We want to sell a radio-controlled bait boat to carp anglers through tackle shops. They need to take a hook rig and bait to a spot they can't cast to, drop both there on command, and bring the boat home without snagging the line. We expect 4,000 a year. It has to carry 3 kg of bait, about 4.5 litres, and keep it above the water until the drop. I want 400 m of radio range on a licence-free band, 1 m/s loaded, and 1.9 hours on a charge at 70 W total draw. The handset is a separate job.

It must fit a 620 x 410 x 300 mm bag and weigh under 6 kg with batteries but no bait. People will lift it loaded with one hand and put it down on gravel, sometimes with the bait release still open. Expect rain, mud, weed and night fishing: they must see which way it points, and they want to know the depth under it. Batteries have to come out without tools and charge from an ordinary 60 W USB-C supply. Shops won't do much repair work, so propellers at least should change with hand tools.

Aim for a build cost of £220, tooling apart. We have an assembly hall, a test tank, a machine shop and a few printers. Around us are moulders of all sizes, sheet-metal and laminating shops, foundries, turners, rubber and foam converters, spring makers, board assemblers and the usual catalogue suppliers.

# The design

**Keeping 3 kg out of the water**

The heavy case is 5.16 kg of boat plus 3 kg of bait. The bait must sit dry and then fall straight down with the rig. A single hull could do this with a shaft through its bottom, but the hopper floor would then be hard to keep above the water. A tipping hopper at the stern would hang all the bait at one end. I choose two hulls 258 mm apart, with the hopper between them and its floor 153.6 mm above the keels.

Near the working draught the hulls cut about 810 cm² of water surface, so 3 kg sinks them 3,000 / 810 = 3.7 cm. I estimate a draught of 86 mm empty and 122 mm loaded. The boat then trims by the stern, leaving 23 mm under the after end of the floor at rest, 16 mm under way and 7 mm as it pulls away. The throttle therefore has to open over about 4 s. The bows are fine and the sterns full, which puts the buoyancy under the load.

**A floor that opens above gravel**

The flap hangs from the port side. Hinged at the hopper wall it would be about 168 mm long, but the hinge is only 147.6 mm above the keels, so it would strike the ground by 20 mm. Two half-width doors would clear it, but they need two latches or a linkage, and the cost aim rules against that. Instead a fixed shelf slopes down the port side and brings the hinge in to 57 mm from the centreline. The flap then reaches 141 mm and stays 6 mm clear of level ground. The shelf costs a little volume.

For the release I compare a servo with an electromagnet. A servo needs a moving shaft sealed against wet bait. A potted permanent magnet with a release coil has no moving seal, and it holds without current. It sits 121 mm from the hinge and holds 80 N. Bait in the middle of the mouth puts 30 x 57 / 121 = 14 N on it. If all of it lies at the free edge, that is 30 x 141 / 121 = 35 N, plus about 2 N for the flap.

A magnet can also let go under a knock, or stick when the load is light. So its steel striker rides on a spring of 3.5 N/mm, compressed 7.1 mm when shut: 25 N. Above that the flap dips instead of jerking the magnet, and at release the spring pulls the striker away even with an empty hopper. The stop comes after another 11.8 mm, at 66 N, still below 80 N. A hand shuts the flap at the bank.

The line leaves through a slot in the stern bridge, 5 mm wide at its narrowest and open at the bottom and astern, so the line falls out with the rig. A swinging acetal arm over the slot stops it jumping out upwards.

**Two propellers and no rudder**

With a shaft in each hull, a difference in speed steers the boat. A rudder would add a servo, a linkage and another seal. Geared brushless motors would be more efficient, but £220 points to two brushed can motors driving directly. Each gives 0.04 N m at 5,000 rpm, or 21 W at the shaft, from about 30 W. With a 32 mm pitch the propeller would advance 2.7 m/s without slip, so 1 m/s leaves room for heavy slip.

Peak torque is 0.10 N m. The bought slit coupling takes 0.4 N m. Where it carries torque, the shaft is thinnest at its flatted end: taken as a 2.82 mm round bar, it sees about 23 MPa, against about 115 MPa at which annealed stainless steel 316 yields in shear. The shaft runs in two bronze bushes in a greased brass tube with a lip seal at the head. One glass-filled nylon bracket holds motor and tube in line, so each drive is built and run on the bench before it goes into the hull.

A spoked guard surrounds the propeller, with fingers ahead of it against weed. Its ring stays nearly 10 mm above the keels. Guard, nut and propeller come off from outside.

**Power where it balances**

One large battery would have to sit in one hull and heel the boat, since the hopper takes the middle. Two 11.1 V, 8 Ah packs, one per hull, hold 178 Wh; 70 W for 1.9 hours needs 133 Wh. They drop into wells moulded in the deck, under snap-on hatches with foam gaskets. Each well drains into the bilge. A rib in the well stops a pack going in backwards, and the lead has slack so that the pack is unplugged in the hand.

Each pack has its own charger behind a capped USB-C port. At 3 A and 12.6 V it delivers 38 W, within the 45 W that a 60 W supply gives at 15 V. Ideal diodes keep one pack from feeding the other. The motors are limited to 7 A each, 14 A together, behind a 15 A fuse.

The main board stands in the forward bridge, above both hull floors. Leads run along the wells in clips and end in keyed plugs, with loops that let the deck be lifted aside. An 868 MHz aerial lies under the port hood, about 108 mm above the loaded waterline. The sounder's transducer is glued inside the starboard hull and works through the 3 mm floor, which saves a hole below water. White lamps at the bows and red ones astern show the heading.

**Two large shells and one seal**

At 4,000 a year, laminated shells need too much labour for the cost aim. Thermoformed ones would need their bosses, ribs and seal groove added afterwards. I injection mould hull and deck in ABS, with walls of 3 and 2.8 mm. The hull's sides lean 1 degree so that it leaves the mould, and the cross holes for hinge, bungs and magnet lead are drilled afterwards.

A foam bead is dispensed into the hull's flange, round the rim, the line slot and the hopper. The deck's rib squeezes it from 4 to 2.8 mm, and spigots round the screws set that squeeze. There are 24 rim screws and four at the hopper's corners.

The handle is PA6-GF30. Its four long screws start under the hull's flange, so lifting does not hang the hull from the deck. The loaded boat weighs 80 N, or 20 N a screw if all four share it evenly. The cover is arched to give the bait headroom, and a slot in it lets the hand reach the handle with the cover on. Four magnet pairs hold it.

Assembly starts with the seal and transducer in the hull, then the drives, release magnet and main board. The deck is fitted out separately, plugged in and screwed down. Handle, flap, packs, hatches and cover follow.

**Against the brief**

- Bag: met, 560 x 370 x 270 mm as drawn, and 295 mm high with the sides raised as below, against 620 x 410 x 300 mm. The rise may therefore not pass 30 mm.
- Mass: met, 5.16 kg as drawn. Sides 25 mm higher add about 240 cm round both hulls x 2.5 x 0.3 cm = 180 cm³ of ABS, or 0.19 kg, which makes 5.35 kg.
- Bait: by sum, 3 kg is held at rest with the load anywhere on the flap, though the free edge dips about (37 - 25) / 3.5 x 141 / 121 = 4 mm if all of it lies there; jolts are to be tested. Volume is met only heaped: about 4 litres to the deck, the rest under the cover.
- Dry bait: missed. The flap has no seal, and 7 mm while pulling away is little in a ripple. The hulls' sides must therefore grow by 25 mm above the waterline, which lifts the floor nearly as far at rest, but less while pulling away, because bait and packs then ride higher and the stern squats more. The boat is then 270 + 25 = 295 mm high and still fits the bag, but the 25 mm is not settled. The stem rakes by 15 degrees, so drawn down from the higher rim it would stand 25 x tan 15° = 7 mm further aft at the waterline, and the bows would lose buoyancy. Their lines have to be redrawn, and trim and stability worked out again, both empty and loaded. The model below still has the low sides, and the hull's mould may not be ordered until they are raised.
- Speed and 400 m range: to be tested. The 868 MHz band is licence-free in the UK and EU within limits on power and duty cycle, which the radio has yet to be shown to keep.
- Running time: met by the energy sum, with a quarter in reserve.
- Charging: met on power, one pack at a time, if the charger loses no more than 45 - 38 = 7 W; its losses and temperature are to be tested.
- Gravel with the release open: missed, except where it lies level, with 6 mm to spare; a bigger stone between the keels touches the flap. The higher sides lift the hinge too, and make the gap 6 + 25 = 31 mm. Coarser stones would still touch, so the buyer must say what size to allow for. The shelf stays, since a flap hinged at the hopper wall would even then clear the ground by only 147.6 + 25 - 168 = 5 mm.
- Gravel with the release shut: not shown; guards and hull floors are to be drop tested with the boat loaded.
- One-hand lift: 20 N a screw by sum, but not shown to hold. The screws' grip and the flange's bending must be worked out for an uneven share, and the handle is to be load tested.
- Line release, rain, mud, weed, depth reading and visibility at night: provided for, to be tested.
- Batteries without tools: met. Propellers with hand tools: met.
- £220: not costed; parts and assembly have to be priced before release.

The main service weakness is that motors and fuse are reached only by parting the shells, which means 32 screws. I accept that to keep large service openings out of the deck.

design.py (build123d, millimetres) builds the pieces and their assembly, and ends with product, the parts list, where each made piece names the folder of its shop programs. Its other words: bodies: what moves as one, the first standing still; joins: how the copies of a body hold; joints: a tree, each at 0 in the pose drawn; after: joints that move first; holds_by: the pair that keeps a setting, or hand, or load; stops: copies that meet at the end of a range; springs: their two ends; cables: drawn only; order: each copy with the way it comes from, and how far; show: about six seconds of the product at work; in_place: wound, tied or threaded where it sits; limbs: a latch, tab or flap that bends as part of its piece; carries: the load of its use; yearly: how many are made in a year; spec: the ratings, loads, sizes and flows of such a product; drives: what moves each axis; tools: tool points with their payload; balances: it walks, flies, swims or balances. Part 1 of 3:

FILE: design.py
"""Twin-hull radio-controlled bait boat. X to port, Y from the bow tips aft, Z up from the keels."""
import math
from functools import cache

from build123d import *


# Envelope and rim
LENGTH, BEAM, HEIGHT = 560, 370, 270
HULL_X = 129  # centreline of each hull
RIM_HALF = BEAM / 2 - HULL_X
RIM_Z, SKIRT_Z, DECK_Z = 210, 200.5, 233  # above the keels
SHOULDER_Y = 173  # the bows run out into the straight sides
BRIDGE_R, BRIDGE_Y = 144, -37  # hollow front edge between the bows, and its centre
RECESS_R, RECESS_Y, RECESS_HALF = 135, 655, 74.5  # stern recess
STERN_R, RECESS_BLEND = 16, 10
RIM_WIDTH, SKIRT = 9, 2
WALL, DRAFT = 2.8, 1.5

# Deck
POD_R, POD_Z = 47.5, 206
POD_END_Y, POD_END_RUN = 460, 27
BRIDGE_ROLL, EDGE_R, BLEND_R = 45, 2.5, 6
TRANSOM_TOP_Y, TRANSOM_FOOT_Y = 527, 550
MOUTH_W, MOUTH_Y0, MOUTH_Y1, MOUTH_R = 162, 167, 492, 20
LINE_SLOT, LINE_SLOT_R = 5, 2
SEAM = 0.4
PANEL_Y, PANEL_HOLE = 490, 22.3  # button and voltmeter; 22 mm panel standard
METER_HOLE = 28.5

# Joint of deck and hull
RIB_IN, RIB_OUT, RIB_Z = 10.5, 8.5, 203.3  # sealing rib, measured in from the rim
FLANGE_Z, FLANGE_T, LEDGE = 201.5, 3, 2.4  # the hull's flange, and how far it stands into the hopper's mouth
GROOVE, SEAL_T = 1, 4  # a bead of foam in a groove of the flange, which the rib squeezes by 1.2
RIM_GROOVE, MOUTH_GROOVE, SLOT_GROOVE = (7.4, 11.6), (-1.2, 2.8), (0.8, 4)  # its edges, measured in from the rim and out from mouth and line slot
CORNER_SCREW_X, CORNER_SCREW_IN, CORNER_BOSS = 80.5, 3.2, 7.8  # at the hopper's corners
RIM_SCREW_IN, SPIGOT = 5.6, 5.4  # the screws clamp the flange on spigots, which set the seal's squeeze
PILOT, CLEAR, BOSS = 2.3, 3.4, 6.5  # for 2.9 screws in plastic
SMALL_PILOT, SMALL_BOSS = 1.7, 5  # for 2.2 screws in plastic
LARGE_PILOT, LARGE_CLEAR = 3.1, 4  # for 3.5 screws in plastic

# Hoods, lenses and lamps
HOOD_TIP_Y, HOOD_NOSE_R, HOOD_HALF, HOOD_DROP, HOOD_WALL = 42, 17, 32, 2, 2
LENS_TAIL_Y, LENS_TOP_Z, LENS_TAIL_Z = 84, 248, 242
HOOD_SCREW_YS = (92, 156)
BOW_LAMP, BOW_LAMP_Y, BOW_LAMP_LEAD_Y = (24, 13), 62, 2.5
TAIL_L, TAIL_Y0, TAIL_Y1, TAIL_FLOOR_Z = 50, 523, 540, 220
TAIL_ROWS = [(0, 0, 0, 0), (5, 0.2, 0.1, 0.4), (10, 0.5, 0.3, 2.6), (13.5, 1.5, 0.9, 5.8), (15, 3.5, 2.5, 9)]  # rise; drawn in at ends, front and back
TAIL_LAMP, TAIL_LAMP_Y = (38, 9), 531

# Hatches and battery wells
HATCH_W, HATCH_L = 70, 179
HATCH_Y = SHOULDER_Y + HATCH_L / 2
NOTCH_PITCH, NOTCH_L, NOTCH_DEEP = 123, 22, 6
WELL_W, WELL_L, WELL_R, WELL_Z, WELL_WALL, WELL_DRAFT, COAMING = 46, 160, 5, 146, 2, 1, 3
LUG_W, LUG_T, BARB, BARB_RAMP, CATCH_Z = 26, 2, 1.2, 45, 217  # snap lugs: 11 N bend each, and the ramp doesn't lock below a friction of 1
WINDOW_W, SILL_Z, LEAD_NOTCH, LEAD_NOTCH_Z = 29, 211.5, 7, 204  # window and notch are too small for the battery's plug to pass
KEY_RIB, KEY_RIB_Y, DRAIN_D, DRAIN_Y = (20, 2, 9), 70, 4, 60  # on a well's floor, aft of its middle
PACK_RIB_X, PACK_RIB_YS, PACK_PLAY = 13, (-68, 40), 0.3  # two ribs under a hatch keep the pack down
GASKET_T, GASKET_FITTED = 4, 2.6  # closed-cell EPDM sponge, ASTM D1056 2A0, 14 kPa: 15 N in all
GASKET_RIB, HATCH_END_WALL = 1.5, 2.6
GASKET_INSIDE = (WELL_W + 2 * WELL_WALL + 0.2, WELL_L + 2 * WELL_WALL + 0.8, WELL_R + WELL_WALL)
GASKET_OUTSIDE = (GASKET_INSIDE[0] + 8, HATCH_L - 0.4, 1)

# Cover and handle
COVER_R, COVER_HALF, COVER_Y0, COVER_Y1, COVER_NOSE_HALF, COVER_NOSE_R = 147, 89, 164, 492, 82, 23
COVER_NOSE_Z, COVER_EDGE_R, COVER_LIP_R = 240, 4, 1
COVER_SLOT_W, COVER_SLOT_Y0, COVER_SLOT_Y1 = 122, 248, 275
SCOOP_HALF, SCOOP_Z = 80, 248
EAR_Y, EAR_HALF, EAR_R, COVER_BACK_RUN = 462, 97, 5, 36
GRIP_W, GRIP_Y, GRIP_Z = 50, 461, 253
MAGNET_D, MAGNET_T, MAGNET_X, MAGNET_YS = 5, 3, 85, (262, 446)
HANDLE_Y, HANDLE_HALF, HANDLE_WAIST, HANDLE_FOOT, HANDLE_DEPTH = 296, 89.5, 29, 46, 14.5
HANDLE_SCREW_X, HANDLE_SCREW_PITCH, HANDLE_BOSS = 72, 31, 7.2

# Line arm
ARM_X, ARM_Y, ARM_W, ARM_T, ARM_SUNK = 39, 507, 15, 4, 1
ARM_BUSH_D, ARM_BUSH_BORE, ARM_BUSH_L, ARM_RING, ARM_RING_FITTED = 7.5, 5.2, 2.4, 1, 0.7
ARM_SEAT_R, HOOK_R, ARM_CLICK, HOOK_SPRING, ARM_OPEN = 5.1, 5.9, 0.8, 10, 105
BUTTON_TRAVEL = 1.5

# Hull
HULL_WALL, HULL_IN, SIDE_LEAN, STEM_RAKE = 3, 11.5, 1, 15
BILGE_R, FOREFOOT, FOREFOOT_Z, SHOULDER_RAKE = 12, 140, 110, 27  # fine bows with a cut-away forefoot and full sterns put the buoyancy under the hopper
HULL_TOP = FLANGE_Z - FLANGE_T
TUNNEL_Z = 154  # the bridges' undersides, against which the flap shuts
SHAFT_Z, ROOF_Z = 38, 70
TAIL_START_Y, POST_Y, POST_HALF = 436, 510, 13
GUARD_SCREW_X, GUARD_SCREW_YS = 34, (POST_Y + 15, POST_Y + 27)
FLOOR_RIB_YS, FLOOR_RIB_Z, LIMBER = (160, 250, 305), 34, 10  # the ribs leave a gap for bilge water
BULKHEAD_Y, TUBE_HOLE = POST_Y - 14, 8.4  # the room behind the bulkhead is filled with sealant round the stern tube
BUNG_D, BUNG_Z = 10, 187  # in the transoms, under the rim
SHELF_X, SHELF_Z, SHELF_T = 54, 189, 2.5  # a shelf slopes down the hopper's port side to the flap's hinge
SHELF_END, LUG_X, LUG_L = 10, 65, 47  # hollow pillars at its ends, and the lugs under the handle
GATE_FAN, GATE_T = (44, 14), 4.2  # the sprue stands on a fan ahead in the hopper, which is thicker than the wall even under the seal's groove
GATE_Y = MOUTH_Y0 + 5
SLOT_WALL, SLOT_LAND = 4.2, 1  # the walls of the line slot carry the seal's groove and a land inside it
TRANSDUCER_D, TRANSDUCER_H, TRANSDUCER_Y = 38, 16, 277

# Flap and its release
FLAP_Z, FLAP_DEPTH, FLAP_Y0, FLAP_Y1, FLAP_EDGE_X, FLAP_OPEN = TUNNEL_Z - 0.4, 12, 160, 498, -84, 96
GIRDER_XS, GIRDER_DEPTH = (FLAP_EDGE_X + 1.3, -48, 46), 22  # one on each side of the striker, and one along the hinge
FLAP_RIB_XS, FLAP_RIB_PITCH, FLAP_PAD_X = (-17, 14), 40, -78
HINGE_X, HINGE_R, HINGE_LUG, HINGE_BORE, HINGE_PILOT_L = SHELF_X + 3, 6, 3.6, 5.2, 10  # the open flap ends 7 above the keels
HINGE_BUSH_D, HINGE_BUSH_BORE, HINGE_BUSH_L = 5, 3, 4.6
HINGE_Z, HINGE_ENDS = FLAP_Z - HINGE_R, ((FLAP_Y0, -1), (FLAP_Y1, 1))
HOLD_X, HOLD_Y, HOLD_D, HOLD_H, SHROUD_R, SHROUD_T = -64, 337, 25, 20, 15.5, 3.6  # the shroud stands 3 clear of the head of the handle's screw
STRIKER_D, STRIKER_T, STRIKER_FLOAT = 28, 6, 0.6  # wider than the magnet, on which it slides a little as the flap dips
STRIKER_BUSH, STRIKER_BUSH_WALL, STRIKER_BUSH_L, STRIKER_WASHER = 6, 0.8, 33.5, (4.3, 20, 1.5)
HOLD_Z = HULL_TOP - HOLD_H
STRIKER_Z = HOLD_Z - STRIKER_T
TOWER_D, TOWER_Z, TOWER_TOP, TOWER_BORE = 24, STRIKER_Z - STRIKER_FLOAT, 3, STRIKER_BUSH + 0.4
SPRING_D, SPRING_WIRE, SPRING_COILS, SPRING_FREE = 16, 1.6, 5.5, 37  # 3.5 N/mm: 25 N as fitted and 66 N at the stop; 3 kg of bait and the flap put 16 N on it
SPRING_Z = STRIKER_Z - STRIKER_BUSH_L
SPRING_L = TOWER_Z - TOWER_TOP - SPRING_Z
STRIKER_GIVE = round(FLAP_Z - WALL - SPRING_Z, 1)
GROMMET_D, GROMMET_Z = 6, 188

# Drives
MOTOR_D, MOTOR_L, MOTOR_Y, MOTOR_BOSS, MOTOR_PITCH, MOTOR_SHAFT = 35.8, 50, POST_Y - 82, 13, 25, 3.17  # RS-545 can motor
MOTOR_FLAT, MOTOR_SEAT = 1.25, 3
BRACKET_T, BRACKET_Z, BRACKET_HALF, BRACKET_L = 3, 14, 29, 26
BRACKET_SCREW_X, BRACKET_SCREW_YS = 24.5, (MOTOR_Y + 9, MOTOR_Y + 21)
COUPLING_D, COUPLING_L, COUPLING_HUB, COUPLING_Y = 12, 18.5, 5.5, MOTOR_Y + 5  # slit coupling, size 12
SET_SCREW, SET_SCREW_L, SET_SCREW_AT = 2.5, 4, (2.75, COUPLING_L - 2.75)
THRUST_WASHER, END_PLAY = (4.3, 12, 1), 0.1  # DIN 9021 M4
SHAFT_D, SHAFT_PLAY, SHAFT_Y = 4, 0.05, COUPLING_Y + COUPLING_L - COUPLING_HUB
SHAFT_END, SHAFT_FLAT_L, SHAFT_LEAD_IN = 3.15, 4, 20  # the motor end and its flat pass clear of the seal's lip, which a cone then opens
TUBE_D, TUBE_BORE, TUBE_L, TUBE_HEAD, TUBE_HEAD_L = 8, 6, 67, 12, 19
NIPPLE, NIPPLE_AT, NIPPLE_SEAT, NIPPLE_FLAT = 3, 13.5, 5.4, 6  # an M3 grease nipple on a flat of the tube's head, behind the forward bush
TUBE_Y = COUPLING_Y + COUPLING_L + THRUST_WASHER[2] + 2 * END_PLAY
SADDLE_W, SADDLE_YS = 16, (TUBE_Y + TUBE_HEAD_L + 1.2, TUBE_Y + 35)  # two walls of the bracket hold the tube in line with the motor
LIP_SEAL_D, LIP_SEAL_SUNK, SEAL_SEAT = 8, 0.6, 4.7
BUSH_L, BUSH_FLANGE, BUSH_FLANGE_T, BUSH_PRESS = 6, 7.8, 1, 0.03  # pressed in, a bore closes by 0.016 at most, which leaves the journal 0.03 of play
PROP_Y = TUBE_Y + TUBE_L + BUSH_FLANGE_T + THRUST_WASHER[2] + 2 * END_PLAY
HUB_D, HUB_L, PROP_PITCH, BLADES, DRIVE_PIN, DRIVE_SLOT = 11, 13, 32, 3, 1.5, 3
HUB_FLOAT, SHAFT_THREAD, SHAFT_THREAD_L, NUT_WASHER = 0.3, 3, 7, (3.2, 9, 1)  # the M3 nut clamps its washer on the shaft's shoulder, and leaves the hub free
SHAFT_SHOULDER = PROP_Y + HUB_L + HUB_FLOAT - SHAFT_Y
SHAFT_L = SHAFT_SHOULDER + SHAFT_THREAD_L
SHAFT_JOURNAL = COUPLING_HUB + (SHAFT_D - SHAFT_PLAY - SHAFT_END) / 2 / math.tan(math.radians(SHAFT_LEAD_IN))  # where the cone ends
BLADE_ROWS = [(4, 7.5, 2.4), (8, 11, 2.2), (13, 16, 1.8), (18, 15, 1.4), (21, 9.5, 1.2), (22.4, 3.5, 1)]  # radius, width, thickness
GUARD_R, GUARD_Y, GUARD_L, GUARD_WALL, GUARD_FINGER, GUARD_FOOT = 26, PROP_Y - 2, 27, 2.2, 26, 2.6

# Battery packs
PACK_L, PACK_W, PACK_H, PACK_STEP_L, PACK_STEP_H, PACK_WALL = 152, 42, 78, 27, 42, 1.8
PACK_RECESS_L, PACK_RECESS_H = 48.6, 12  # under the charger: the heat sink stands in the open air here, and the well's key rib fits only this end
PACK_TONGUE, CELLS, CELL_LEADS_Z = 1.2, (36, 98, 72), 29
XT60, XT60_CUPS, XT60_GRIP, XT60_Z = (16, 16, 8), 4.5, 14, 62  # XT60 housing, its solder cups, and the plug's body with its sheath
USB_C, PACK_BOARD, PACK_BOARD_Z = (12.6, 6.8), (37, 47.2), 16  # room for a USB Type-C plug
CAP_T, CAP_TAB, TETHER_W, TETHER_RISE, TETHER_STUD = 1.2, 6, 8, 15, (4, 2)
TAB_W, TAB_L, TAB_T, TAB_Y = 16, 34, 1.5, 10

# Boards and leads
BOARD_T = 1.6
MAIN_HALF, MAIN_Y1, MAIN_R, MAIN_Z = 88, 160, 165, TUNNEL_Z + 14
MAIN_SCREWS = [(-82, 112), (82, 112), (-82, 155), (82, 155), (0, 155)]
SOUNDER, SOUNDER_HOLES, SOUNDER_Y, SOUNDER_Z = (42, 52), (32, 42), 128, 220
BOW_LEAD_Y, TAIL_LEAD_X = 74, 15
SOCKETS = {"battery": (16, 154), "motor": (66, 153), "panel": (51, 155), "bow lamp": (42, 155), "stern lamp": (33, 155)}  # port; mirrored to starboard
AERIAL, AERIAL_Y = (15, 50, 0.8), 124
RELEASE_SOCKET, SOUNDER_SOCKET, AERIAL_SOCKET = (-83.5, 143), (-83.5, 133.5), (48, 128)
SOUNDER_LEADS = {"supply": (-10, 0), "transducer": (0, 21)}
PACK_LEADS = {"cells": (5, 18), "output": (14, 13)}
CHARGE_LAMP, CHARGE_LAMP_RISE, CHARGE_LAMP_PADS = 3, 9, (-15, 0.5)
CHARGE_LAMP_SUNK = 2  # its flange sits so far behind the wall, and its dome ends flush: a sliding pack lands on its cap and case
CHARGE_LAMP_Y = PACK_WALL + CHARGE_LAMP_SUNK - PACK_L / 2
HEAT_SINK, HEAT_SINK_BASE, HEAT_SINK_Y = (25, 25, 15), 3.5, -2  # under the charger board
CLIP, CLIP_YS, CLIP_Z, POWER_CLIP_Y, POWER_CLIP_Z = 14, (200, 335), 200, 300, 172


def tan(degrees):
    return math.tan(math.radians(degrees))


def level(z):
    return Plane.XY.offset(z)


def across(y):
    """A plane that faces the bow, with the boat's X and Z."""
    return Plane.XZ.offset(-y)


def both(points):
    """The points and their mirror images in the centreline."""
    return [(side * p[0], *p[1:]) for side in (1, -1) for p in points]


def block(x0, x1, y0, y1, z0, z1):
    return Solid.make_box(x1 - x0, y1 - y0, z1 - z0, Plane((x0, y0, z0)))


def pad(x, y, width, length, radius, z0, z1, taper=DRAFT):
    """A rounded rectangle that has its size at z0 and narrows toward z1, or widens if the taper is negative."""
    grow = max(-abs(z1 - z0) * tan(taper), 0)
    wide, narrow = (z0, z1) if taper >= 0 else (z1, z0)
    with BuildPart() as part:
        with BuildSketch():
            size = (width + 2 * grow, length + 2 * grow)
            RectangleRounded(*size, radius + grow) if radius else Rectangle(*size)
        extrude(amount=abs(z1 - z0), taper=abs(taper))
    return Pos(x, y, wide) * Rot(X=0 if narrow > wide else 180) * part.part


def pin(x, y, d, z0, z1, taper=0.6):
    """A boss or a core pin that has its diameter at z0 and narrows toward z1."""
    base = Plane((x, y, z0), z_dir=(0, 0, z1 - z0))
    if not taper:
        return Solid.make_cylinder(d / 2, abs(z1 - z0), base)
    return Solid.make_cone(d / 2, d / 2 - abs(z1 - z0) * tan(taper), abs(z1 - z0), base)


def rod(x, z, d, y0, y1, taper=0):
    """The same along the boat."""
    base = Plane((x, y0, z), z_dir=(0, y1 - y0, 0), x_dir=(0, 0, -1))
    if not taper:
        return Solid.make_cylinder(d / 2, abs(y1 - y0), base)
    return Solid.make_cone(d / 2, d / 2 - abs(y1 - y0) * tan(taper), abs(y1 - y0), base)


def profile(points, x0, x1):
    """A side view (y, z), drawn across the boat."""
    with BuildPart() as part:
        with BuildSketch(Plane.YZ.offset(x0)):
            Polygon(*points, align=None)
        extrude(amount=x1 - x0, dir=(1, 0, 0))
    return part.part


def section(points, y0, y1):
    """A view from ahead (x, z), drawn along the boat."""
    with BuildPart() as part:
        with BuildSketch(across(y0)):
            Polygon(*points, align=None)
        extrude(amount=y1 - y0, dir=(0, 1, 0))
    return part.part


def pair(shape):
    """A feature of the port side and its mirror image."""
    return [shape, shape.mirror(Plane.YZ)]


def along(shape):
    """A piece that was drawn along Z, laid along the boat."""
    return Rot(X=-90) * shape


# ---------------------------------------------------------------- deck

@cache
def plan(inset):
    """The boat's outline, so far inside the rim's edge."""
    half, bow, stern = RIM_HALF - inset, SHOULDER_Y - inset, LENGTH - inset
    outer, inner, recess = HULL_X + half, RECESS_HALF + inset, RECESS_R + inset
    with BuildLine() as nose:
        EllipticalCenterArc((HULL_X, SHOULDER_Y), half, bow, start_angle=180, arc_size=180)
    with BuildLine() as bridge:
        CenterArc((0, BRIDGE_Y), BRIDGE_R + inset, 50, 40)
    crotch = nose.edge().closest_points(bridge.edge())[0]
    turn = math.degrees(math.asin((SHOULDER_Y - crotch.Y) / bow))
    notch_y = RECESS_Y - math.sqrt(recess**2 - inner**2)
    with BuildSketch() as outline:
        with BuildLine():
            ThreePointArc((-crotch.X, crotch.Y), (0, BRIDGE_Y + BRIDGE_R + inset), (crotch.X, crotch.Y))
            ThreePointArc((-inner, notch_y), (0, RECESS_Y - recess), (inner, notch_y))
            with BuildLine() as port:
                EllipticalCenterArc((HULL_X, SHOULDER_Y), half, bow, start_angle=180 + turn, arc_size=180 - turn)
                FilletPolyline((outer, SHOULDER_Y), (outer, stern), (inner, stern), (inner, notch_y), radius=STERN_R - inset)
            mirror(port.line, about=Plane.YZ)
        make_face()
    return outline.face()


def slab(inset0, z0, inset1, z1):
    """The outline drawn from one height to another, with draft."""
    return Solid.make_loft([Pos(Z=z) * plan(inset).outer_wire() for inset, z in ((inset0, z0), (inset1, z1))], ruled=True)


def pod(skin=0):
    """The port pod, or what lies so far under its skin: a round back that runs out in an ellipsoid."""
    radius, tip = POD_R - skin, RIM_WIDTH + skin
    with BuildPart() as part:
        with BuildSketch(Plane((HULL_X, 0, POD_Z), x_dir=(0, 1, 0), z_dir=(-1, 0, 0))):
            with BuildLine():
                EllipticalCenterArc((SHOULDER_Y, 0), SHOULDER_Y - tip, radius, start_angle=90, arc_size=90)
                Polyline((tip, 0), (LENGTH, 0), (LENGTH, radius), (SHOULDER_Y, radius))
            make_face()
        revolve(axis=Axis((HULL_X, 0, POD_Z), (0, 1, 0)))
    return part.part


@cache
def hood_plan(grow=0):
    """The outline of a hood, about its own centreline."""
    tip, half, nose = HOOD_TIP_Y - grow, HOOD_HALF + grow, HOOD_NOSE_R + grow
    with BuildSketch() as outline:
        with BuildLine():
            front = CenterArc((0, tip + nose), nose, 195, 150)
            side = TangentArc(front @ 1, (half, SHOULDER_Y + grow), tangent=front % 1)
            mirror(side, about=Plane.YZ)
            Line((-half, SHOULDER_Y + grow), (half, SHOULDER_Y + grow))
        make_face()
    return outline.face()


def hood_prism(grow0, z0, grow1, z1):
    return Solid.make_loft([Pos(Z=z) * hood_plan(grow).outer_wire() for grow, z in ((grow0, z0), (grow1, z1))], ruled=True)


@cache
def deck_form(skin):
    """All that stands on the rim, or the room so far under its skin."""
    base, top, bow = POD_Z + 1, DECK_Z - skin, BRIDGE_R + RIM_WIDTH + skin
    pod_slope, transom_slope = POD_END_RUN / (POD_Z + POD_R - DECK_Z), (TRANSOM_FOOT_Y - TRANSOM_TOP_Y) / (DECK_Z - RIM_Z)
    pod_end = lambda z: POD_END_Y - skin * math.hypot(1, pod_slope) - (z - DECK_Z) * pod_slope
    transom = lambda z: TRANSOM_TOP_Y - skin * math.hypot(1, transom_slope) - (z - DECK_Z) * transom_slope
    with BuildPart() as form:
        # bridge between the pods, rolled down to the rim at the bow
        with BuildSketch(Plane((0, BRIDGE_Y, 0), x_dir=(1, 0, 0), z_dir=(0, -1, 0))):
            with BuildLine():
                EllipticalCenterArc((bow + BRIDGE_ROLL - skin, POD_Z), BRIDGE_ROLL - skin, top - POD_Z, start_angle=90, arc_size=90)
                Polyline((bow, POD_Z), (2 * LENGTH, POD_Z), (2 * LENGTH, top), (bow + BRIDGE_ROLL - skin, top))
            make_face()
        revolve(axis=Axis((0, BRIDGE_Y, 0), (0, 0, 1)), revolution_arc=180)
        add(block(2 - HULL_X, HULL_X - 2, 0, LENGTH - 1, base, HEIGHT), mode=Mode.INTERSECT)
        add(pair(pod(skin) & block(0, BEAM, 0, LENGTH, base, HEIGHT)))
        if not skin:  # the bridge blends into the pods
            fillet([e for e in form.edges() if COVER_NOSE_HALF < abs((e @ 0.5).X) < HULL_X - HOOD_HALF and (e @ 0.5).Z > RIM_Z and (e @ 0.5).Y < POD_END_Y], BLEND_R)
        # sloping pod ends, flat stern deck and sloping transom
        add(profile([(pod_end(HEIGHT), HEIGHT), (pod_end(top), top), (transom(top), top), (transom(SKIRT_Z), SKIRT_Z),
                     (LENGTH + 20, SKIRT_Z), (LENGTH + 20, HEIGHT)], -BEAM, BEAM), mode=Mode.SUBTRACT)
        recess = pin(0, RECESS_Y, 2 * (RECESS_R + RIM_WIDTH + skin), POD_Z, HEIGHT, -3)
        with BuildPart(mode=Mode.SUBTRACT) as cut:
            add(recess & pad(0, RECESS_Y, 2 * (RECESS_HALF + RIM_WIDTH + skin), LENGTH, 0, POD_Z, HEIGHT, -3))
            fillet([e for e in cut.edges() if POD_Z + 1 < e.center().Z < HEIGHT - 1 and e.center().Y < LENGTH], RECESS_BLEND + skin)
        on_transom = [e for e in form.edges() if abs((e @ 0.5).Y - transom((e @ 0.5).Z)) < 0.01 and base + 0.1 < (e @ 0.5).Z < top - 0.1]
        fillet([e for e in on_transom if not skin or abs((e @ 0.5).X) < HULL_X], BLEND_R - skin)  # the transom's corners
        if not skin:
            pod_ends = [e for e in form.edges().filter_by(GeomType.ELLIPSE) if e.center().Y < POD_END_Y]
            stern = [e for e in form.edges() if (e @ 0.5).Y > POD_END_Y + 5 and (e @ 0.5).Z > top - 0.1]
            fillet(pod_ends + stern, EDGE_R)
            add(pad(0, (COVER_SLOT_Y0 + POD_END_Y) / 2, 2 * (HANDLE_HALF + 0.2), POD_END_Y - COVER_SLOT_Y0 + 50, 0, top, top + 5, -2), mode=Mode.SUBTRACT)  # seat of cover and handle
        # seats of hoods, hatches and stern lenses
        gap = SEAM + skin * 1.2
        add(pair(Pos(X=HULL_X) * hood_prism(gap, top, gap + 0.6, top + 25)), mode=Mode.SUBTRACT)
        add(pair(pad(HULL_X, HATCH_Y, HATCH_W + 2 * gap, HATCH_L + 2 * skin, 0, top, top + 25, -1)), mode=Mode.SUBTRACT)
        add(pair(pad(HULL_X, (TAIL_Y0 + TAIL_Y1) / 2, TAIL_L + 0.4 + 2 * skin, TAIL_Y1 - TAIL_Y0 + 0.4 + 2 * skin, 8 + skin, TAIL_FLOOR_Z - skin, DECK_Z + 3, -1)),
            mode=Mode.SUBTRACT)
    return form.part


def mouth(grow, z0):
    """The hopper's mouth and the slot for the line, from above the deck down to z0."""
    return [pad(0, (MOUTH_Y0 + MOUTH_Y1) / 2, MOUTH_W + 2 * grow, MOUTH_Y1 - MOUTH_Y0 + 2 * grow, MOUTH_R + grow, DECK_Z + 0.5, z0, 1.2),
            pad(0, MOUTH_Y1 + 18, LINE_SLOT + 0.8 + 2 * grow, 44, 0, DECK_Z + 0.5, z0, 0.7)]


def slot_lead_in():
    """The rim's corners are rounded where the line leaves its slot."""
    x, y = LINE_SLOT / 2 + 0.1 + LINE_SLOT_R, RECESS_Y - RECESS_R - LINE_SLOT_R + 0.1
    return block(0, x, y, y + 2 * LINE_SLOT_R, SKIRT_Z - 1, RIM_Z + 1) - pin(x, y, 2 * LINE_SLOT_R, SKIRT_Z - 1, RIM_Z + 1, 0.7)


def rim_screws():
    """Places of the screws that draw hull and deck together."""
    half, bow = RIM_HALF - RIM_SCREW_IN, SHOULDER_Y - RIM_SCREW_IN
    on_arc = lambda y, radius, angle: (abs(radius) * math.sin(math.radians(angle)), y + radius * math.cos(math.radians(angle)))
    places = [(HULL_X + half, y) for y in range(SHOULDER_Y + 7, LENGTH - 20, 85)]
    places += [(HULL_X + half * math.cos(math.radians(a)), SHOULDER_Y - bow * math.sin(math.radians(a))) for a in (28, 90, 140)]
    places += [on_arc(BRIDGE_Y, BRIDGE_R + RIM_SCREW_IN, 14), on_arc(RECESS_Y, -RECESS_R - RIM_SCREW_IN, 9)]
    places += [(x, LENGTH - RIM_SCREW_IN) for x in (HULL_X - 32, HULL_X + 32)]
    return both(places)


def corner_screws():
    """Four more do so at the hopper's corners; the seal runs all round each."""
    return both([(CORNER_SCREW_X, y) for y in (MOUTH_Y0 + CORNER_SCREW_IN, MOUTH_Y1 - CORNER_SCREW_IN)])


def magnet_places():
    return both([(MAGNET_X, y) for y in MAGNET_YS])


def sounder_screws():
    return [(-HULL_X + side * SOUNDER_HOLES[0] / 2, SOUNDER_Y + end * SOUNDER_HOLES[1] / 2) for side in (1, -1) for end in (1, -1)]


def well_windows():
    """Windows in the ends of the port well, in which the hatch's lugs catch; the battery's lead slides through a notch in the after sill."""
    tools = [pad(HULL_X, HATCH_Y + WELL_L / 2 + 1.5, LEAD_NOTCH, 8, 0, SILL_Z + 1, LEAD_NOTCH_Z, 1)]
    for end in (1, -1):
        y = HATCH_Y + end * (WELL_L / 2 + 1.5)
        tools += [pad(HULL_X, y - end * 3, WINDOW_W - 0.4, 6, 0, CATCH_Z, DECK_Z + COAMING + 1, -0.6), pad(HULL_X, y, WINDOW_W - 0.4, 8, 0, CATCH_Z, SILL_Z, 1),
                  pad(HULL_X, y, WINDOW_W, 4, 0, DECK_Z, DECK_Z + COAMING + 1, -0.6)]
    return tools


@cache
def arm_plan(grow=0):
    """The line arm's outline: a curved strip that follows the stern recess."""
    radius = math.hypot(ARM_X, RECESS_Y - ARM_Y)
    with BuildSketch() as outline:
        with BuildLine(mode=Mode.PRIVATE) as middle:
            ThreePointArc((-ARM_X, ARM_Y), (0, RECESS_Y - radius), (ARM_X, ARM_Y))
        SlotArc(middle.edge(), ARM_W + 2 * grow)
    return outline.face()


@cache
def make_deck():
    ceiling, under_rim = DECK_Z - WALL, RIM_Z - WALL
    with BuildPart() as deck:
        add(slab(0, SKIRT_Z, 0.3, RIM_Z))
        fillet(deck.edges().group_by(Axis.Z)[-1], 1.8)
        add(deck_form(0))
        # hollowed from below: the room, and a channel between skirt and sealing rib
        with BuildPart(mode=Mode.SUBTRACT):
            add(slab(SKIRT, SKIRT_Z - 0.1, SKIRT + 0.2, under_rim))
            add(slab(RIB_OUT + 0.1, RIB_Z, RIB_OUT, under_rim + 1), mode=Mode.SUBTRACT)
            with BuildPart():
                add([deck_form(WALL), block(-BEAM, BEAM, 0, LENGTH, SKIRT_Z, under_rim)])
                add(slab(RIB_IN, RIB_Z - 1, RIB_IN + 1, POD_Z + POD_R), mode=Mode.INTERSECT)
            add(mouth(WALL, RIB_Z), mode=Mode.SUBTRACT)
            add([pin(x, y, 7.4, RIB_Z, RIM_Z, -1) for x, y in rim_screws()], mode=Mode.SUBTRACT)
        add([pin(x, y, CORNER_BOSS, RIB_Z, ceiling + 1, -0.6) for x, y in corner_screws()])
        add([pin(x, y, SPIGOT, RIB_Z + 0.5, FLANGE_Z, 1) for x, y in rim_screws() + corner_screws()])
        # battery wells with their coamings
        add(pair(pad(HULL_X, HATCH_Y, WELL_W + 2 * WELL_WALL, WELL_L + 2 * WELL_WALL, WELL_R + WELL_WALL, DECK_Z + COAMING, WELL_Z - WALL, WELL_DRAFT)))
        for end in (1, -1):  # catches for the hatches' lugs
            add(pair(pad(HULL_X, HATCH_Y + end * (WELL_L / 2 + 2.2), WINDOW_W + 4, 2.6, 0, ceiling + 1, CATCH_Z, 0.6)))
        # bosses for line arm, stern lamps, sounder board and cover magnets; card slots for the bow lamps
        add([pin(x, y, 11, ceiling + 1, DECK_Z - 13, 1) for x, y in both([(ARM_X, ARM_Y)])])
        add([pin(x, y, SMALL_BOSS, TAIL_FLOOR_Z - 1, TAIL_FLOOR_Z - 7) for x, y in both([(HULL_X, TAIL_LAMP_Y)])])
        add([pin(x, y, SMALL_BOSS, TAIL_FLOOR_Z - 1, TAIL_FLOOR_Z + 3) for x, y in both([(HULL_X, TAIL_LAMP_Y)])])
        add([pin(x, y, BOSS, ceiling + 1, SOUNDER_Z + BOARD_T) for x, y in sounder_screws()])
        add([pin(x, y, MAGNET_D + 2.6, ceiling + 1, DECK_Z - MAGNET_T - 1.5) for x, y in magnet_places()])
        add([pad(x, BOW_LAMP_Y, 3.4, 5, 0, DECK_Z - 1, DECK_Z + 7, 0.6) for x, _ in both([(HULL_X + s * BOW_LAMP[0] / 2, 0) for s in (1, -1)])])
        with BuildPart(mode=Mode.SUBTRACT):
            add(mouth(0, SKIRT_Z - 1))
            add(pair(slot_lead_in()))
            add(pair(pad(HULL_X, HATCH_Y, WELL_W, WELL_L, WELL_R, DECK_Z + COAMING + 0.5, WELL_Z, WELL_DRAFT)))
            add([tool for window in well_windows() for tool in pair(window)])
            add([pad(x, BOW_LAMP_Y, BOW_LAMP[0] + 0.2, BOARD_T + 0.1, 0, DECK_Z, DECK_Z + 8, -0.6) for x in (HULL_X, -HULL_X)])
        # a rib in each well stops a pack that is the wrong way round
        add(pair(pad(HULL_X, HATCH_Y + KEY_RIB_Y, *KEY_RIB[:2], 0, WELL_Z - 1, WELL_Z + KEY_RIB[2], 1)))
        # four posts in the mouth, under the handle's feet
        add([pin(x, y, 9, FLANGE_Z, DECK_Z, 1) for x, y in handle_screws()])
        add([pad(x + math.copysign(5.8, x), y, 9, 2.6, 0, RIB_Z, DECK_Z - 0.5, 0.6) for x, y in handle_screws()])
        add([pin(x, y, 4.4, DECK_Z + 0.1, FLANGE_Z - 0.1, 0.5) for x, y in handle_screws()], mode=Mode.SUBTRACT)
        with BuildSketch(level(DECK_Z - ARM_SUNK)):
            add(arm_plan(SEAM))
            with Locations((0, ARM_Y + 10)):
                Rectangle(2 * (ARM_X + SEAM) + ARM_W - 0.1, 20)
        extrude(amount=2, mode=Mode.SUBTRACT)
        add([pin(x, y, PILOT, FLANGE_Z - 1, RIM_Z - 1.2, 0) for x, y in rim_screws()], mode=Mode.SUBTRACT)
        add([pin(x, y, LARGE_PILOT - 0.1, FLANGE_Z - 1, ceiling, 0.5) for x, y in corner_screws()], mode=Mode.SUBTRACT)
        add([pin(x, y, PILOT + 0.1, SOUNDER_Z, ceiling) for x, y in sounder_screws()], mode=Mode.SUBTRACT)
        add([pin(x, y, 6, DECK_Z, DECK_Z - 11, 0) for x, y in both([(ARM_X, ARM_Y)])], mode=Mode.SUBTRACT)
        add([pin(x, y, SMALL_PILOT, TAIL_FLOOR_Z + 4, TAIL_FLOOR_Z - 5, 0) for x, y in both([(HULL_X, TAIL_LAMP_Y)])], mode=Mode.SUBTRACT)
        add([pin(x, y, MAGNET_D + 0.06, DECK_Z + 1, DECK_Z - MAGNET_T, 0) for x, y in magnet_places()], mode=Mode.SUBTRACT)
        add([pin(x, y, d, z + 1, z - WALL - 1, 0) for x, y, z, d in deck_holes()], mode=Mode.SUBTRACT)
    return deck.part


def lamp_leads():
    return [*both([(HULL_X, BOW_LEAD_Y, DECK_Z)]), *[(x + TAIL_LEAD_X, TAIL_LAMP_Y, TAIL_FLOOR_Z) for x in (HULL_X, -HULL_X)]]


def deck_holes():
    """Through holes (x, y, z of their top, d): button, voltmeter, hood screws, the wells' drains and lamp leads."""
    return [(HULL_X, PANEL_Y, DECK_Z, PANEL_HOLE), (-HULL_X, PANEL_Y, DECK_Z, METER_HOLE),
            *both([(HULL_X, y, DECK_Z, CLEAR) for y in HOOD_SCREW_YS]), *both([(HULL_X, HATCH_Y + DRAIN_Y, WELL_Z, DRAIN_D)]),
            *[(*place, GROMMET_D) for place in lamp_leads()]]


# ---------------------------------------------------------------- hoods, lenses and hatches

def hood_back(skin):
    """What lies under a hood's back: the pod's round, dropping a little toward the bow."""
    radius = POD_R - skin
    with BuildPart() as part:
        with BuildSketch(Plane((0, 0, POD_Z), x_dir=(0, 1, 0), z_dir=(-1, 0, 0))):
            with BuildLine():
                TangentArc((SHOULDER_Y + 1, radius), (HOOD_TIP_Y - 2, radius - HOOD_DROP), tangent=(-1, 0))
                Polyline((HOOD_TIP_Y - 2, radius - HOOD_DROP), (HOOD_TIP_Y - 2, 0), (SHOULDER_Y + 1, 0), (SHOULDER_Y + 1, radius))
            make_face()
        revolve(axis=Axis((0, 0, POD_Z), (0, 1, 0)))
    return part.part


def lens_wedge(grow=0):
    """The side view of a bow lens, which narrows to its tail."""
    slope = (LENS_TOP_Z - LENS_TAIL_Z) / (LENS_TAIL_Y - HOOD_TIP_Y)
    return profile([(HOOD_TIP_Y - 10, DECK_Z - 5), (LENS_TAIL_Y + 4 + grow, DECK_Z - 5), (LENS_TAIL_Y + grow, LENS_TAIL_Z + grow),
                    (HOOD_TIP_Y - 10, LENS_TOP_Z + 10 * slope + grow)], -HOOD_HALF - 5, HOOD_HALF + 5)


@cache
def make_hood():
    with BuildPart() as hood:
        add(hood_prism(0, DECK_Z, -0.6, DECK_Z + 25))
        add(hood_back(0), mode=Mode.INTERSECT)
        brow = [e for e in hood.edges() if e.bounding_box().min.Z > DECK_Z + 1 and e.center().Y < SHOULDER_Y - 5]
        fillet(brow, 1.2)
        with BuildPart(mode=Mode.SUBTRACT):
            add(hood_prism(-HOOD_WALL, DECK_Z - 1, -HOOD_WALL - 0.6, DECK_Z + 24))
            add(hood_back(WALL), mode=Mode.INTERSECT)
            add([pin(0, y, BOSS - 0.5, DECK_Z, HEIGHT, -0.6) for y in HOOD_SCREW_YS], mode=Mode.SUBTRACT)
        add(lens_wedge(0.1), mode=Mode.SUBTRACT)
        add([pin(0, y, PILOT + 0.1, DECK_Z, DECK_Z + 16, 0.5) for y in HOOD_SCREW_YS], mode=Mode.SUBTRACT)
    return hood.part


@cache
def make_bow_lens():
    with BuildPart() as lens:
        add(hood_prism(0, DECK_Z, -0.6, DECK_Z + 25))
        add(hood_prism(-HOOD_WALL - 0.6, DECK_Z - 1, -HOOD_WALL, DECK_Z + 26), mode=Mode.SUBTRACT)
        add(lens_wedge(), mode=Mode.INTERSECT)
    return lens.part


@cache
def make_stern_lens():
    def dome(skin):
        with BuildPart() as part:
            for rise, ends, front, back in TAIL_ROWS:
                z = TAIL_FLOOR_Z + rise * (1 - skin / TAIL_ROWS[-1][0])
                y0, y1 = TAIL_Y0 + front + skin, TAIL_Y1 - back - skin * (1 - rise / 30)
                with BuildSketch(level(z)), Locations((0, (y0 + y1) / 2)):
                    RectangleRounded(TAIL_L - 2 * (ends + skin), y1 - y0, 0.46 * (y1 - y0))
            loft()
        return part.part

    with BuildPart() as lens:
        add(dome(0))
        add(dome(1.8), mode=Mode.SUBTRACT)
    return lens.part


def round_back(skin, length):
    return rod(0, POD_Z, 2 * (POD_R - skin), -length / 2, length / 2)


@cache
def make_hatch():
    """About its middle; its end walls and two ribs lie on the gasket round the well's coaming. The ribs stand back from the notches, whose edges the fingers lift."""
    length, foot = HATCH_L - 2 * SEAM, DECK_Z + 0.5
    with BuildPart() as hatch:
        add(pad(0, 0, HATCH_W, length, 1, foot, HEIGHT, 1))
        add(round_back(0, HATCH_L), mode=Mode.INTERSECT)
        # sealing ribs and two lugs
        with BuildPart(mode=Mode.SUBTRACT):
            add(pad(0, 0, HATCH_W - 3.6, length - 2 * HATCH_END_WALL, 1, foot - 1, HEIGHT, 1))
            add(round_back(WALL, HATCH_L), mode=Mode.INTERSECT)
            add(pair(pad(GASKET_INSIDE[0] / 2 + 0.3 + GASKET_RIB / 2, 0, GASKET_RIB, HATCH_L, 0, foot, HEIGHT, -0.6)), mode=Mode.SUBTRACT)
        add(hatch_relief(), mode=Mode.SUBTRACT)
        edge, root = WELL_L / 2 + 1.5, POD_Z + POD_R - WALL + 0.3
        face, tip, crest, step = edge - 0.3, CATCH_Z - 5, CATCH_Z - BARB * tan(BARB_RAMP), DECK_Z + GASKET_FITTED
        lug = profile([(face - LUG_T - 0.3, root), (face - LUG_T + 0.1, tip), (face - 0.4, tip), (edge + BARB, crest - 0.4), (edge + BARB, crest),
                       (face, CATCH_Z + 0.3 * tan(BARB_RAMP)), (face, step), (edge + BARB, step), (edge + BARB + 0.15, root)], -LUG_W, LUG_W)
        lug &= pad(0, face, LUG_W, 20, 0, tip - 1, HEIGHT, -0.6)
        add([lug, lug.mirror(Plane.XZ)])
        # two ribs reach down to the pack, one on each side of its tab
        rib = pad(PACK_RIB_X, sum(PACK_RIB_YS) / 2, 1.3, PACK_RIB_YS[1] - PACK_RIB_YS[0], 0, WELL_Z + PACK_H + PACK_PLAY, HEIGHT, -0.5)
        add(pair(rib & round_back(WALL / 2, HATCH_L)))
        add(hatch_notches(), mode=Mode.SUBTRACT)
    return hatch.part


def hatch_relief(grow=0, length=HATCH_L):
    """Room for the gasket."""
    return pad(0, 0, GASKET_OUTSIDE[0] + 0.8 + 2 * grow, length, 0, DECK_Z, DECK_Z + GASKET_FITTED + grow, 5)


def hatch_notches(grow=0):
    """Four half-round finger notches."""
    radius = (NOTCH_L**2 / 4 + NOTCH_DEEP**2) / (2 * NOTCH_DEEP)
    return [pin(x, y, 2 * (radius + grow), DECK_Z, HEIGHT, -2) for x, y in both([(HATCH_W / 2 - NOTCH_DEEP + radius, s * NOTCH_PITCH / 2) for s in (1, -1)])]


def make_hatch_gasket():
    with BuildPart() as gasket:
        with BuildSketch():
            RectangleRounded(*GASKET_OUTSIDE)
            RectangleRounded(*GASKET_INSIDE, mode=Mode.SUBTRACT)
        extrude(amount=GASKET_T)
    return gasket.part


# ---------------------------------------------------------------- cover, handle and line arm

def ease(value, start, end):
    t = min(max((value - start) / (end - start), 0), 1)
    return t * t * (3 - 2 * t)


def cover_height(x, y):
    """An arch that sinks toward the nose, with a scoop that leads the fingers into the slot."""
    arch = HEIGHT - COVER_R + math.sqrt(COVER_R**2 - x**2)
    nose = COVER_NOSE_Z - 1.5 * (x / COVER_HALF) ** 2
    rise = lambda at: ease(at, COVER_Y0 - 45, COVER_SLOT_Y1 + 13)
    back = nose + (arch - nose) * (rise(y) - rise(COVER_Y0)) / (1 - rise(COVER_Y0))
    trough = COVER_NOSE_Z + (SCOOP_Z - COVER_NOSE_Z) * (y - COVER_Y0) / (COVER_SLOT_Y0 - COVER_Y0)
    return back + (trough - back) * ease(abs(x), SCOOP_HALF, 0) * ease(y, COVER_SLOT_Y1 + 3, COVER_SLOT_Y0 - 6)


@cache
def cover_back(skin):
    """All that lies under the cover's back."""
    sections, xs = [], range(-105, 106, 15)
    for y in range(COVER_Y0 - 4, COVER_Y1 + 12, 7):
        back = [(x, y, cover_height(x, y) - skin * math.hypot(1, x / COVER_R)) for x in xs]
        sides = Wire.make_polygon([back[-1], (xs[-1], y, RIM_Z), (xs[0], y, RIM_Z), back[0]], close=False)
        sections.append(Wire([Edge.make_spline([Vector(p) for p in back], parameters=list(xs)), *sides.edges()]))
    return Solid.make_loft(sections)


def cover_form(skin):
    half, nose, foot = COVER_HALF - skin, COVER_NOSE_HALF - skin, DECK_Z - bool(skin) * 0.1
    slope = COVER_BACK_RUN / (HEIGHT - DECK_Z)
    back = lambda z: COVER_Y1 - skin * math.hypot(1, slope) - (z - DECK_Z - 1) * slope
    with BuildPart() as form:
        with BuildSketch(level(foot)) as outline:
            Polygon((nose, COVER_Y0 + skin), (half, COVER_SLOT_Y0), (half, COVER_Y1 + 3), (-half, COVER_Y1 + 3), (-half, COVER_SLOT_Y0), (-nose, COVER_Y0 + skin), align=None)
            fillet(outline.vertices().group_by(Axis.Y)[0], COVER_NOSE_R - skin)
            fillet(outline.vertices().filter_by_position(Axis.Y, COVER_SLOT_Y0 - 1, COVER_SLOT_Y0 + 1), 300)
        extrude(amount=HEIGHT - DECK_Z + 5, taper=2)
        add(cover_back(skin), mode=Mode.INTERSECT)
        fillet([e for e in form.edges() if e.bounding_box().min.Z > DECK_Z + 2 and e.center().Y < COVER_Y1], COVER_EDGE_R - skin)
        # two ears reach down to the deck behind the pods; their tips are round
        ears = pad(0, EAR_Y + 20, 2 * EAR_HALF, 40 - 2 * skin, 0, foot, HEIGHT, 2)
        x, y = EAR_HALF + 0.2 - EAR_R, COVER_Y1 + 0.4 - EAR_R
        ears -= pair(block(x, BEAM, y, LENGTH, DECK_Z - 1, HEIGHT + 1) - pin(x, y, 2 * EAR_R, DECK_Z - 2, HEIGHT + 2, 1))
        add(ears & rod(0, HEIGHT - COVER_R, 2 * (COVER_R - skin - 0.15), EAR_Y - 1, LENGTH))
        add(profile([(back(HEIGHT + 5), HEIGHT + 5), (back(DECK_Z + 1), DECK_Z + 1), (back(DECK_Z + 1) + 0.1, DECK_Z - 1), (LENGTH, DECK_Z - 1), (LENGTH, HEIGHT + 5)], -BEAM, BEAM),
            mode=Mode.SUBTRACT)
    return form.part


def cover_slot(grow=0):
    return pad(0, (COVER_SLOT_Y0 + COVER_SLOT_Y1) / 2, COVER_SLOT_W + 2 * grow, COVER_SLOT_Y1 - COVER_SLOT_Y0 + 2 * grow, 7 + grow, HEIGHT + 5, DECK_Z + 2, 1)


def grip_window():
    """The rear grip is open toward the bow, so that the fingers hook under the rear wall's upper edge."""
    foot = GRIP_Z - WALL - 1
    side_view = [(GRIP_Y - 6, foot), (GRIP_Y - 0.1, foot), (GRIP_Y - 0.3, GRIP_Z), (GRIP_Y + 1, GRIP_Z), (GRIP_Y + 1, HEIGHT), (GRIP_Y - 6, HEIGHT)]
    return profile(side_view, -GRIP_W, GRIP_W) & pad(0, GRIP_Y, GRIP_W - 7, 20, 0, foot, HEIGHT, 2)


def cover_notch(grow=0):
    """Room in the cover's skirts for the handle's feet."""
    return pad(0, HANDLE_Y, 2 * COVER_HALF + 20, HANDLE_FOOT + 1.4 + 2 * grow, 0, DECK_Z - 1, HEIGHT, 2) & rod(
        0, HEIGHT - COVER_R, 2 * (COVER_R - WALL - 0.5 + grow), 0, LENGTH)


@cache
def make_cover():
    magnets = magnet_places()
    with BuildPart() as cover:
        add(cover_form(0))
        with BuildPart(mode=Mode.SUBTRACT):
            add(cover_form(WALL))
            add(pad(0, GRIP_Y + 10, GRIP_W + 2 * WALL, 20 + 2 * WALL, 3 + WALL, GRIP_Z - WALL, HEIGHT, -2), mode=Mode.SUBTRACT)
            add([pin(x, y, MAGNET_D + 2.2, DECK_Z, HEIGHT, -0.6) for x, y in magnets], mode=Mode.SUBTRACT)
        add(pad(0, GRIP_Y + 10, GRIP_W, 20, 3, GRIP_Z, HEIGHT, -2), mode=Mode.SUBTRACT)
        add(grip_window() & cover_form(WALL), mode=Mode.SUBTRACT)
        add([cover_slot(), cover_notch()], mode=Mode.SUBTRACT)
        outside = cover.faces().filter_by(lambda face: face.normal_at().Z > 0.5 and face.inner_wires())  # the back and the rear wall
        fillet([edge for face in outside for edge in face.inner_wires()[0].edges()], COVER_LIP_R)
        add([pin(x, y, MAGNET_D + 0.1, DECK_Z - 1, DECK_Z + MAGNET_T, 0) for x, y in magnets], mode=Mode.SUBTRACT)
        add([pin(x - math.copysign(0.6, x), y, MAGNET_D - 1.4, DECK_Z, DECK_Z + 6.4, 1) for x, y in magnets], mode=Mode.SUBTRACT)
    return cover.part


def handle_screws():
    return both([(HANDLE_SCREW_X, HANDLE_Y + s * HANDLE_SCREW_PITCH / 2) for s in (1, -1)])


def handle_arch(under):
    return rod(0, HEIGHT - COVER_R, 2 * (COVER_R - WALL - 0.9 - under), HANDLE_Y - 40, HANDLE_Y + 40)

@cache
def make_handle():
    def waisted(skin, z0):
        with BuildPart() as part:
            for z in (z0, HEIGHT):
                inset = skin + (z - DECK_Z) * tan(1)
                half, foot, waist = HANDLE_HALF - inset, HANDLE_FOOT / 2 - inset, HANDLE_WAIST / 2 + 0.6 - inset
                with BuildSketch(level(z)):
                    with BuildLine():
                        for s in (1, -1):
                            ThreePointArc((-half, HANDLE_Y + s * foot), (0, HANDLE_Y + s * waist), (half, HANDLE_Y + s * foot))
                            Line((s * half, HANDLE_Y - foot), (s * half, HANDLE_Y + foot))
                    make_face()
            loft(ruled=True)
        return part.part

    with BuildPart() as handle:
        add(waisted(0, DECK_Z - 4))
        add(handle_arch(0), mode=Mode.INTERSECT)
        fillet([e for e in handle.edges() if e.length > HANDLE_HALF and e.center().Z > DECK_Z + 5], 2)
        split(bisect_by=level(DECK_Z), keep=Keep.TOP)
        add(handle_arch(HANDLE_DEPTH), mode=Mode.SUBTRACT)
        # cored out from below, between ribs
        with BuildPart(mode=Mode.SUBTRACT):
            add(waisted(WALL, DECK_Z - 1))
            add(handle_arch(WALL), mode=Mode.INTERSECT)
            add(pad(0, HANDLE_Y, 2 * HANDLE_HALF, 1.6, 0, DECK_Z - 2, HEIGHT, -0.5), mode=Mode.SUBTRACT)
            add([pad(x, HANDLE_Y, 1.6, HANDLE_FOOT, 0, DECK_Z - 2, HEIGHT, -0.5) for x in (-48, -16, 16, 48)], mode=Mode.SUBTRACT)
            add([pin(x, y, HANDLE_BOSS, DECK_Z - 2, HEIGHT, -0.6) for x, y in handle_screws()], mode=Mode.SUBTRACT)
        add([pin(x, y, LARGE_PILOT, DECK_Z - 1, DECK_Z + 11.5, 0.6) for x, y in handle_screws()], mode=Mode.SUBTRACT)
    return handle.part


@cache
def make_line_arm():
    foot, bore = DECK_Z - ARM_SUNK + 0.1, ARM_BUSH_D / 2 + 0.12
    with BuildPart() as arm:
        with BuildSketch(level(foot)):
            add(arm_plan())
        extrude(amount=ARM_T, taper=2)
        fillet(arm.edges().group_by(Axis.Z)[-1], 0.8)
        # finger notch in the forward edge
        with BuildSketch(Plane((15, ARM_Y - 13, foot + 1.5), x_dir=(1, tan(6), 0))):
            RectangleRounded(28, 17, 4)
        extrude(amount=ARM_T, taper=-15, mode=Mode.SUBTRACT)
        with Locations(*both([(ARM_X, ARM_Y, foot + ARM_T)])):
            CounterBoreHole(bore, ARM_SEAT_R, ARM_T - ARM_BUSH_L + 0.1 + ARM_RING_FITTED)
        with BuildSketch(level(foot)), Locations((ARM_X, ARM_Y)):  # the hook's finger springs
            Rectangle(ARM_W, 2 * ARM_W, align=(Align.MIN, Align.CENTER))
            Circle(HOOK_R, mode=Mode.SUBTRACT)
        extrude(amount=ARM_T, dir=(0, 0, 1), mode=Mode.SUBTRACT)
        # the hook opens forward, and clicks over the port bush
        barb, hook_top = ARM_BUSH_D / 2 - ARM_CLICK, foot + ARM_BUSH_L - 0.1 - ARM_RING_FITTED
        with BuildSketch(level(foot)), Locations((ARM_X, ARM_Y)):
            Polygon((-bore, 0), (-bore - 1, -ARM_W), (barb + 4, -ARM_W), (barb, -2.8), (barb, 0), align=None)
        extrude(amount=ARM_T, dir=(0, 0, 1), mode=Mode.SUBTRACT)
        add([block(ARM_X - 5.8, ARM_X, ARM_Y - ARM_W, ARM_Y, hook_top, foot + ARM_T), block(ARM_X, ARM_X + ARM_W, ARM_Y - ARM_W, ARM_Y + ARM_W, hook_top, foot + ARM_T)],
            mode=Mode.SUBTRACT)
    return arm.part


# ---------------------------------------------------------------- hull

def tuck(z, run, rise, skin):
    """How far a quarter ellipse that starts at the keel lies drawn in at height z."""
    return 0.95 * (run - skin) * (1 - math.sqrt(max(1 - (max(rise - z, 0) / (rise - skin)) ** 2, 0)))


def waterline(z, skin):
    """The port hull's outline at height z."""
    lean = (HULL_TOP - z) * tan(SIDE_LEAN)
    half = RIM_HALF - HULL_IN - lean - skin - tuck(z, BILGE_R, BILGE_R, skin)
    stem = HULL_IN + (HULL_TOP - z) * tan(STEM_RAKE) + skin * 1.2 + tuck(z, FOREFOOT, FOREFOOT_Z, skin)
    stern, shoulder = LENGTH - HULL_IN - lean - skin, SHOULDER_Y + (HULL_TOP - z) * tan(SHOULDER_RAKE)
    with BuildLine(level(z)) as outline:
        EllipticalCenterArc((HULL_X, shoulder), half, shoulder - stem, start_angle=180, arc_size=180)
        FilletPolyline((HULL_X + half, shoulder), (HULL_X + half, stern), (HULL_X - half, stern), (HULL_X - half, shoulder), radius=8 - skin)
    return outline.wire()


@cache
def hull_form(skin):
    """Both hulls and the two bridges between them, or the room so far inside."""
    top = FLANGE_Z + 1 if skin else HULL_TOP + 1
    bilge = [BILGE_R - (BILGE_R - skin) * math.sin(math.radians(a)) for a in (90, 66, 46, 26, 6)]
    forefoot = [bilge[-1], *[FOREFOOT_Z * share for share in (0.32, 0.5, 0.74, 1)]]
    with BuildPart() as port:
        add([Solid.make_loft([waterline(z, skin) for z in heights], ruled=len(heights) == 2) for heights in (bilge, forefoot, [FOREFOOT_Z, top])])
        # the stern is cut away under a flat roof for the propeller, and narrows to a post ahead of it
        roof, foot = ROOF_Z + skin, -1
        with BuildPart(mode=Mode.SUBTRACT):
            add(block(0, BEAM, TAIL_START_Y, LENGTH, foot, roof))
            tail = []
            for z in (foot - 1, roof + 1):
                lean = (ROOF_Z - z) * tan(SIDE_LEAN) + skin
                with BuildLine(level(z)) as outline:
                    for s in (1, -1):
                        SagittaArc((HULL_X + s * (46 - lean * 1.1), TAIL_START_Y - 10), (HULL_X + s * (POST_HALF - lean * 1.1), POST_Y - lean), -s * 4)
                    Line((HULL_X - 46 + lean * 1.1, TAIL_START_Y - 10), (HULL_X + 46 - lean * 1.1, TAIL_START_Y - 10))
                    Line((HULL_X - POST_HALF + lean * 1.1, POST_Y - lean), (HULL_X + POST_HALF - lean * 1.1, POST_Y - lean))
                tail.append(outline.wire())
            add(Solid.make_loft(tail, ruled=True), mode=Mode.SUBTRACT)
    floor, depth = TUNNEL_Z + skin, HULL_TOP - TUNNEL_Z
    slot = LINE_SLOT + 2 * (SLOT_GROOVE[1] + SLOT_LAND - (0 if skin else SLOT_WALL))
    with BuildPart() as bridges:
        add(profile([(0, floor), (MOUTH_Y0 - 1 - skin - depth * tan(DRAFT), floor), (MOUTH_Y0 - 1 - skin, top), (0, top)], -HULL_X + 10, HULL_X - 10))
        add(profile([(LENGTH, floor), (MOUTH_Y1 + 1 + skin + depth * tan(1), floor), (MOUTH_Y1 + 1 + skin, top), (LENGTH, top)], -100, 100))
        add(pin(0, BRIDGE_Y, 2 * (BRIDGE_R + HULL_IN + skin), top + 0.1, TUNNEL_Z - 1, -5), mode=Mode.SUBTRACT)
        add(pin(0, RECESS_Y, 2 * (RECESS_R + HULL_IN - 0.5 + skin), top + 0.1, TUNNEL_Z - 1, -1), mode=Mode.SUBTRACT)
        add(pad(0, LENGTH, BEAM, 2 * (LENGTH - RECESS_Y + RECESS_R - 15 + skin), 0, top + 0.1, TUNNEL_Z - 1, -1), mode=Mode.SUBTRACT)
        add(pad(0, MOUTH_Y1 + 18, slot, 44, 0, top + 0.1, TUNNEL_Z - 1, -0.6), mode=Mode.SUBTRACT)
    with BuildPart() as form:
        add([*pair(port.part), bridges.part])
    return form.part


def guard_screws():
    return [(side * GUARD_SCREW_X, y) for side in (1, -1) for y in GUARD_SCREW_YS]


def bracket_screws():
    return [(side * BRACKET_SCREW_X, y) for side in (1, -1) for y in BRACKET_SCREW_YS]


def in_hulls(points):
    """Places about a hull's centreline, in both hulls."""
    return [(hull + x, y) for hull in (HULL_X, -HULL_X) for x, y in points]


def side_x(z):
    """The hulls' sides toward the hopper."""
    return HULL_X - RIM_HALF + HULL_IN + (HULL_TOP - z) * tan(SIDE_LEAN)


def hopper_opening(grow, slot_grow=0):
    with BuildSketch() as opening:
        with Locations((0, (MOUTH_Y0 + MOUTH_Y1) / 2)):
            RectangleRounded(MOUTH_W + 2 * grow, MOUTH_Y1 - MOUTH_Y0 + 2 * grow, MOUTH_R + grow)
        with Locations((0, MOUTH_Y1 + 15)):
            Rectangle(LINE_SLOT + 2 * slot_grow, 50)
    return opening.sketch


@cache
def seal_plan():
    """One endless band: round the rim, along the line slot, round the hopper and round its corner screws."""
    with BuildSketch() as band:
        add(plan(RIM_GROOVE[0]))
        add(hopper_opening(MOUTH_GROOVE[0], SLOT_GROOVE[0]), mode=Mode.SUBTRACT)
        with BuildSketch(mode=Mode.SUBTRACT):
            add(plan(RIM_GROOVE[1]))
            add(hopper_opening(MOUTH_GROOVE[1], SLOT_GROOVE[1]), mode=Mode.SUBTRACT)
        with Locations(*corner_screws()):
            Circle(CORNER_BOSS / 2 + 1)
        with Locations(*rim_screws(), *corner_screws()):  # lands for the spigots
            Circle(SPIGOT / 2 + 0.1, mode=Mode.SUBTRACT)
    return band.sketch


def over_shelf(grow=0):
    """The room over the shelf, between its pillars, or what lies so far under their skin."""
    def outline(z):
        out = grow - (FLANGE_Z - z) * tan(0.6)
        side, lug, corner = MOUTH_W / 2 - LEDGE - 0.2 + out, LUG_X + out, MOUTH_R - 7 + out * (1 - tan(22.5))
        y0, y1, lug0, lug1 = MOUTH_Y0 + SHELF_END - out, MOUTH_Y1 - SHELF_END + out, HANDLE_Y - LUG_L / 2 + out, HANDLE_Y + LUG_L / 2 - out
        corners = [(0, y0), (side - corner, y0), (side, y0 + corner), (side, lug0), (lug, lug0), (lug, lug1), (side, lug1), (side, y1 - corner), (side - corner, y1), (0, y1)]
        return Wire.make_polygon([(x, y, z) for x, y in corners])

    slope = (SHELF_Z - TUNNEL_Z - 1) / (MOUTH_W / 2 - LEDGE - SHELF_X)
    under = lambda x: (x, TUNNEL_Z + 1 + (x - SHELF_X) * slope - grow * math.hypot(1, slope))
    return Solid.make_loft([outline(TUNNEL_Z - 5), outline(FLANGE_Z + 1)], ruled=True) & section([under(SHELF_X - 10), under(HULL_X), (SHELF_X - 10, 2 * HEIGHT)], 0, LENGTH)


def beside_flap(back=0):
    """All between the hopper's end walls that lies to port of the shelf's toe."""
    return section([(SHELF_X + back, TUNNEL_Z), (HULL_X, TUNNEL_Z), (HULL_X, FLANGE_Z), (SHELF_X + back - 1, FLANGE_Z)], MOUTH_Y0 - 3, MOUTH_Y1 + 3)
